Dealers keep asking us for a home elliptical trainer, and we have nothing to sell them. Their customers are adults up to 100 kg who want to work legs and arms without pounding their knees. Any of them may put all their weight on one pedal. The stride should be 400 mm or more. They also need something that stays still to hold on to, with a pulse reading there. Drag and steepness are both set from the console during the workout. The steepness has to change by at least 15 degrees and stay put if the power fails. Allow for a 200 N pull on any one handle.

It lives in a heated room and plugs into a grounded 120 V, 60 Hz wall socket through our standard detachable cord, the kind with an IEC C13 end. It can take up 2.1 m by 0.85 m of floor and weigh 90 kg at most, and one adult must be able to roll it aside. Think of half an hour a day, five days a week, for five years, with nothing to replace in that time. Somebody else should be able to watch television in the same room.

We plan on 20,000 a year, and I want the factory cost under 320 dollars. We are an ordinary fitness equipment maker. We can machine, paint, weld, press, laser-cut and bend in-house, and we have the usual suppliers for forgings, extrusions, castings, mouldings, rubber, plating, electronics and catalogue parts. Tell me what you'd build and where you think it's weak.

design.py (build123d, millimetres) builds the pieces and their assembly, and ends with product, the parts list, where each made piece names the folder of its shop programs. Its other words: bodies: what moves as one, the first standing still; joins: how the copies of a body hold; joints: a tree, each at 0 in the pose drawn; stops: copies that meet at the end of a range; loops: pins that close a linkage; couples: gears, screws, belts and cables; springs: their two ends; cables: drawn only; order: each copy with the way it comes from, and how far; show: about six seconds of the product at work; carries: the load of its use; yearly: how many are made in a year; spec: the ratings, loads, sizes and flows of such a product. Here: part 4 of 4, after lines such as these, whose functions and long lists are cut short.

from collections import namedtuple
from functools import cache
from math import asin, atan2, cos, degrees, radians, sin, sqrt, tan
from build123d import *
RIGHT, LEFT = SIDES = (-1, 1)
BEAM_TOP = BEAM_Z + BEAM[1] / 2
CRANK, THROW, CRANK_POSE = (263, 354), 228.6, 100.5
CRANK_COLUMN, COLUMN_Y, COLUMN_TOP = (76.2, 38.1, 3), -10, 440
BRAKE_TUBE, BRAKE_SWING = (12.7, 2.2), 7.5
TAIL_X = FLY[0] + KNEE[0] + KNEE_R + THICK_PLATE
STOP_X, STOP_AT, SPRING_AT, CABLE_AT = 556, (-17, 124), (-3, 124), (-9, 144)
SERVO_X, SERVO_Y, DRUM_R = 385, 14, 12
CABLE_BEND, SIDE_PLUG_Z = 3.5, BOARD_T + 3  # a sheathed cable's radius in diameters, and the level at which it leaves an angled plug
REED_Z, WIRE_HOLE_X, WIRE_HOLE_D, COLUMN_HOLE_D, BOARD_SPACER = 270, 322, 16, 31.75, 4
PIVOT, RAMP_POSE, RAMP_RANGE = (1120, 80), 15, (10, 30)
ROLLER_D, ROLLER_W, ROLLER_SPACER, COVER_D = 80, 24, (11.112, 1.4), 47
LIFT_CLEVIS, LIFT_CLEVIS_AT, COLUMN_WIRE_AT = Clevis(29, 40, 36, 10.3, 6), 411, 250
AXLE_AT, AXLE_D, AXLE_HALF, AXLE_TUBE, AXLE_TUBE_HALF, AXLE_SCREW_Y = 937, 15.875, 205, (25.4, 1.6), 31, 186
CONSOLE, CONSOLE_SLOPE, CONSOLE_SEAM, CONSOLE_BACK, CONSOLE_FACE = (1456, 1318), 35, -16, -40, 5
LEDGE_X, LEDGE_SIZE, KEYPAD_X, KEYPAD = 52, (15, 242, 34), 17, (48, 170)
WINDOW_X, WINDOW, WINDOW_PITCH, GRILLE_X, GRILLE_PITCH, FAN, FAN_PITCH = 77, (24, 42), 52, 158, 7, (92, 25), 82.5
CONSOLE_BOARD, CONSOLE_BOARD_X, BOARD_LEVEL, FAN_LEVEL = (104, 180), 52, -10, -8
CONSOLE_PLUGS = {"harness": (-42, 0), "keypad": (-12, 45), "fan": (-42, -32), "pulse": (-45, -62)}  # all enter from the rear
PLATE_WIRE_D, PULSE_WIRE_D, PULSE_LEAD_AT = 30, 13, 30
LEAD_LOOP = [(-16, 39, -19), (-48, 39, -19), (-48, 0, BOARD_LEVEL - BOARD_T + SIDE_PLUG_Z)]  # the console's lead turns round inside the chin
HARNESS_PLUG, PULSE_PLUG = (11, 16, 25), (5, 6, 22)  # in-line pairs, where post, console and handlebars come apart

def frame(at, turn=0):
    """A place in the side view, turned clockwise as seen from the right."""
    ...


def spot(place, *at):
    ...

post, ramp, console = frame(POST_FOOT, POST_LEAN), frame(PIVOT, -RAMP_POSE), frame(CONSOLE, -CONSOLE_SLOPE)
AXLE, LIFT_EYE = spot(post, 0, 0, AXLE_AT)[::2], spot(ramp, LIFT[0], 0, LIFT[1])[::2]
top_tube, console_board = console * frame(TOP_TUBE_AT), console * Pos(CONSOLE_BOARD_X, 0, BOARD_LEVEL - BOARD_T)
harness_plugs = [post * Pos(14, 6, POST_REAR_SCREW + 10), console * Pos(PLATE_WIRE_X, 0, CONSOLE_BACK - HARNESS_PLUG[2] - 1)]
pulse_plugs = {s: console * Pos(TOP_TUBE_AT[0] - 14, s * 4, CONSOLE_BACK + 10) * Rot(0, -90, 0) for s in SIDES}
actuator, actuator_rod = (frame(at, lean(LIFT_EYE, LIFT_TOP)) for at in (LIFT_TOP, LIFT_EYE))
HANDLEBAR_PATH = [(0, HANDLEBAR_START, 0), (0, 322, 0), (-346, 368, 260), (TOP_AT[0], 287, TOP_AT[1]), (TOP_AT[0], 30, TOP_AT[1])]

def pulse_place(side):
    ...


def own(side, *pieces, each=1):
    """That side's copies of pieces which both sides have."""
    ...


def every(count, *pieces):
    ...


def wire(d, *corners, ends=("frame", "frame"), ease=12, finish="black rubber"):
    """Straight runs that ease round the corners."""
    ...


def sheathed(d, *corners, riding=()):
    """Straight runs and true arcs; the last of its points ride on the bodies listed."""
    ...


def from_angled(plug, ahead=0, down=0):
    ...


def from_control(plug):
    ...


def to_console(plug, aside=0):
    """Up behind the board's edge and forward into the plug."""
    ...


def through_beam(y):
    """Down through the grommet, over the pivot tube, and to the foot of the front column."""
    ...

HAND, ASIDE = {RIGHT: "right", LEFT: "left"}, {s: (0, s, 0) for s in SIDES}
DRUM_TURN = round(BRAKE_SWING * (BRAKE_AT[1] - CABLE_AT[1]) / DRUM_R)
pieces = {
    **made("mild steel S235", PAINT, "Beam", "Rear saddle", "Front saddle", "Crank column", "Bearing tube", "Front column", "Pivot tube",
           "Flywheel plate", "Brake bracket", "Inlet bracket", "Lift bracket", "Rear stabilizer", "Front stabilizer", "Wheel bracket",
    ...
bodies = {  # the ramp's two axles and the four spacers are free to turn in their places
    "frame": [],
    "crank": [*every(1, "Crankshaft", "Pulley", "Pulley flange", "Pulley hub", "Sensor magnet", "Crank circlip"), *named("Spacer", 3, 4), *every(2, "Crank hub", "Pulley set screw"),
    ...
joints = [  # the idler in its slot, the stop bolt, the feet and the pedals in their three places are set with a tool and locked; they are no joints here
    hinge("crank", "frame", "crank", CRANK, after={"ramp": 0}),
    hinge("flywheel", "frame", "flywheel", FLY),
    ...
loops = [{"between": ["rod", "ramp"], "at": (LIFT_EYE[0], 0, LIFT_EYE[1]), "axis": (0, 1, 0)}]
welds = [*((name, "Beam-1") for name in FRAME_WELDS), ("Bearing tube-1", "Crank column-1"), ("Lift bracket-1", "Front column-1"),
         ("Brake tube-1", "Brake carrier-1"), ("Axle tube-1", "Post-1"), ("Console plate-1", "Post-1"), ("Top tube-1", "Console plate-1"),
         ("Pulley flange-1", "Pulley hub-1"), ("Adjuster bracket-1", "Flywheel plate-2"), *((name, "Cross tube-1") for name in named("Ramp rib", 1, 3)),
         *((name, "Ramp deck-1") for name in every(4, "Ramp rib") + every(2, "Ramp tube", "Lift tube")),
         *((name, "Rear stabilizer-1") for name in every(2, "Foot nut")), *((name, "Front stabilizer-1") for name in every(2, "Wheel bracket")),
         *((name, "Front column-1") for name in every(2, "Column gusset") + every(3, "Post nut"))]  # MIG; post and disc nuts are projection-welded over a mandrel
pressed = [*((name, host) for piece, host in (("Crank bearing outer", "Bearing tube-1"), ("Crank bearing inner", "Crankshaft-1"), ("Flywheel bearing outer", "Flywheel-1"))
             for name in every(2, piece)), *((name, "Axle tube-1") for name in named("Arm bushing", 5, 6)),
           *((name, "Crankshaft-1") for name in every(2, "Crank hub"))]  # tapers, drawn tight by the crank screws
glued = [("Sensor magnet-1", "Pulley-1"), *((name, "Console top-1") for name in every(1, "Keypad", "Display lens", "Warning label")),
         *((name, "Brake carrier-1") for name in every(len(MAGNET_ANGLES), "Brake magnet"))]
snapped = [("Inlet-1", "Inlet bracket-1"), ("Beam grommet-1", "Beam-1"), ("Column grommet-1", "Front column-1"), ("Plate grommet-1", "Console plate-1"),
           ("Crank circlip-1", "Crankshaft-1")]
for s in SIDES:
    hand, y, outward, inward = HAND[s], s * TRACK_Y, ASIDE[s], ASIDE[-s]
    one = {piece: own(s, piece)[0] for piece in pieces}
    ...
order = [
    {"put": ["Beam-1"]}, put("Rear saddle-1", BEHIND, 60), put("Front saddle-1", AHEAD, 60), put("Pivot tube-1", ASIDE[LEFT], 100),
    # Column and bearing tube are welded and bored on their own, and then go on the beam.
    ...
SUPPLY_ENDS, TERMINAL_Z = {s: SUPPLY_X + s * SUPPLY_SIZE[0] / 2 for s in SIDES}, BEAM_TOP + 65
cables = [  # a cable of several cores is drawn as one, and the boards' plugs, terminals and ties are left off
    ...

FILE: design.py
    *(wire(1.8, *(Vector(at) + (0, 0, 2 * s) for at in from_control("supply")), (SUPPLY_ENDS[1] + 8, -48, TERMINAL_Z + 3 * s), (SUPPLY_ENDS[1] + 8, 5 * s, TERMINAL_Z), (SUPPLY_ENDS[1], 5 * s, TERMINAL_Z), finish=colour)
      for s, colour in ((1, "red plastic"), (-1, "black plastic"))),  # 24 V
    wire(3, *from_control("reed"), (CRANK[0] + 45, -40, REED_Z), (CRANK[0] + CRANK_COLUMN[0] / 2 + 1.5, COLUMN_Y - 7, REED_Z)),  # two cores
    sheathed(4, *from_angled("motor", ahead=36), *((SERVO_X - x, SERVO_Y, 145) for x in (50, 29))),  # five cores

    sheathed(4.5, *from_angled("actuator", ahead=50), *through_beam(-3), *(spot(post, x, -3, COLUMN_WIRE_AT) for x in (0, 54)),
             *(spot(actuator, -38, y, z) for y, z in ((-33, -100), (-33, -64), (0, -64), (0, -90))), riding=["actuator"] * 7),  # four cores, in a loop over the motor
    sheathed(5.5, *from_angled("harness", down=32), (WIRE_HOLE_X, -42, BEAM_TOP + 25), *through_beam(2.5),
             spot(post, 0, 2.5, 30), spot(post, 14, 8, 150), spot(harness_plugs[0], 0, 0, 0)),  # ten cores, up the column
    sheathed(5.5, spot(harness_plugs[0], 0, 0, HARNESS_PLUG[2]), *(spot(post, 22, 3.5, AXLE_AT + z) for z in (-40, 150)), *(spot(harness_plugs[1], 0, 0, z) for z in (-11, 0))),  # up the post
    sheathed(5.5, *(spot(harness_plugs[1], 0, 0, HARNESS_PLUG[2] + z) for z in (0, 21)), *(spot(console, *at) for at in LEAD_LOOP),
             spot(console_board, *CONSOLE_PLUGS["harness"], SIDE_PLUG_Z)),  # the console's own lead
    *(wire(1.5, *(spot(frame(AXLE) * pulse_place(s), PULSE_LEAD_AT, 0, k * 15) for k in SIDES)) for s in SIDES),  # to both halves of a pulse grip
    *(wire(2.5, *(spot(frame(AXLE) * pulse_place(s), PULSE_LEAD_AT, 0, z) for z in (15, 0)), spot(top_tube, 0, s * HANDLEBAR_PATH[3][1], 7),
           *(spot(top_tube, 0, 1.5 * s, z) for z in (7, 32)), spot(pulse_plugs[s], 0, 0, 0), ease=65) for s in SIDES),  # two cores each
    *(wire(2.5, *(spot(pulse_plugs[s], 0, 0, PULSE_PLUG[2] + z) for z in (0, 12)), *to_console("pulse", 2 * s)) for s in SIDES),  # the console's own leads
    wire(2.5, spot(console, GRILLE_X - FAN[0] / 2, -30, FAN_LEVEL - 15), *to_console("fan")),  # two cores
    wire(1.5, *(spot(console, KEYPAD_X, CONSOLE_PLUGS["keypad"][1], z) for z in (CONSOLE_FACE - 0.6, BOARD_LEVEL + 2)), to_console("keypad")[-1], finish="white plastic"),  # the keypad's tail
]

product = {
    "name": "Elliptical exerciser",
    "yearly": 20000,
    "pieces": pieces,
    "bodies": bodies,
    "joins": [[*two, kind] for kind, pairs in (("weld", welds), ("press", pressed), ("glue", glued),
                                               ("solder", [(name, "Console board-1") for name in every(3, "Display")]),
                                               ("snap", snapped)) for two in pairs],
    "joints": joints,
    "loops": loops,
    "stops": [{"joint": "resistance", "at": 0, "between": ["Brake carrier-1", "Stop bolt-1"]}],
    "couples": [{"follows": "flywheel", "drive": "crank", "between": ["Flywheel-1", "Pulley-1"], "belt": "Belt-1"},
                {"follows": "idler", "drive": "crank", "between": ["Idler bearing outer-1", "Pulley-1"], "belt": "Belt-1", "crossed": True},
                {"follows": "brake", "drive": "resistance", "ratio": -BRAKE_SWING / DRUM_TURN, "cable": True},
                *({"follows": f"{HAND[s]} roller.turn", "drive": f"{HAND[s]} roller.slide", "ratio": degrees(2 / ROLLER_D), "friction": True,
                   "between": [*own(s, "Roller"), "Ramp deck-1"]} for s in SIDES)],
    "springs": [{"copy": "Brake spring-1", "from": ["brake", (TAIL_X, *SPRING_AT)], "to": ["frame", (STOP_X, *SPRING_AT)]}],
    "cables": cables,
    "order": order,
    "show": [{"move": {"crank": 360 * turn, "ramp": RAMP_POSE - slope, "resistance": -DRUM_TURN * (turn > 2)}, "seconds": 1.5, "steady": True}
             for turn, slope in enumerate(sorted(RAMP_RANGE * 2), 1)],
    "carries": [{"on": ["Right pedal-1", "Left pedal-1"], "newtons": 1110}],
    "spec": {"volts": 120, "watts": 60, "size": [1867, 728, 1585], "grams": 82000,
             "loads": [{"on": "Right pedal-1", "newtons": 1110}, {"joint": "crank", "newton_metres": 60}]},
}
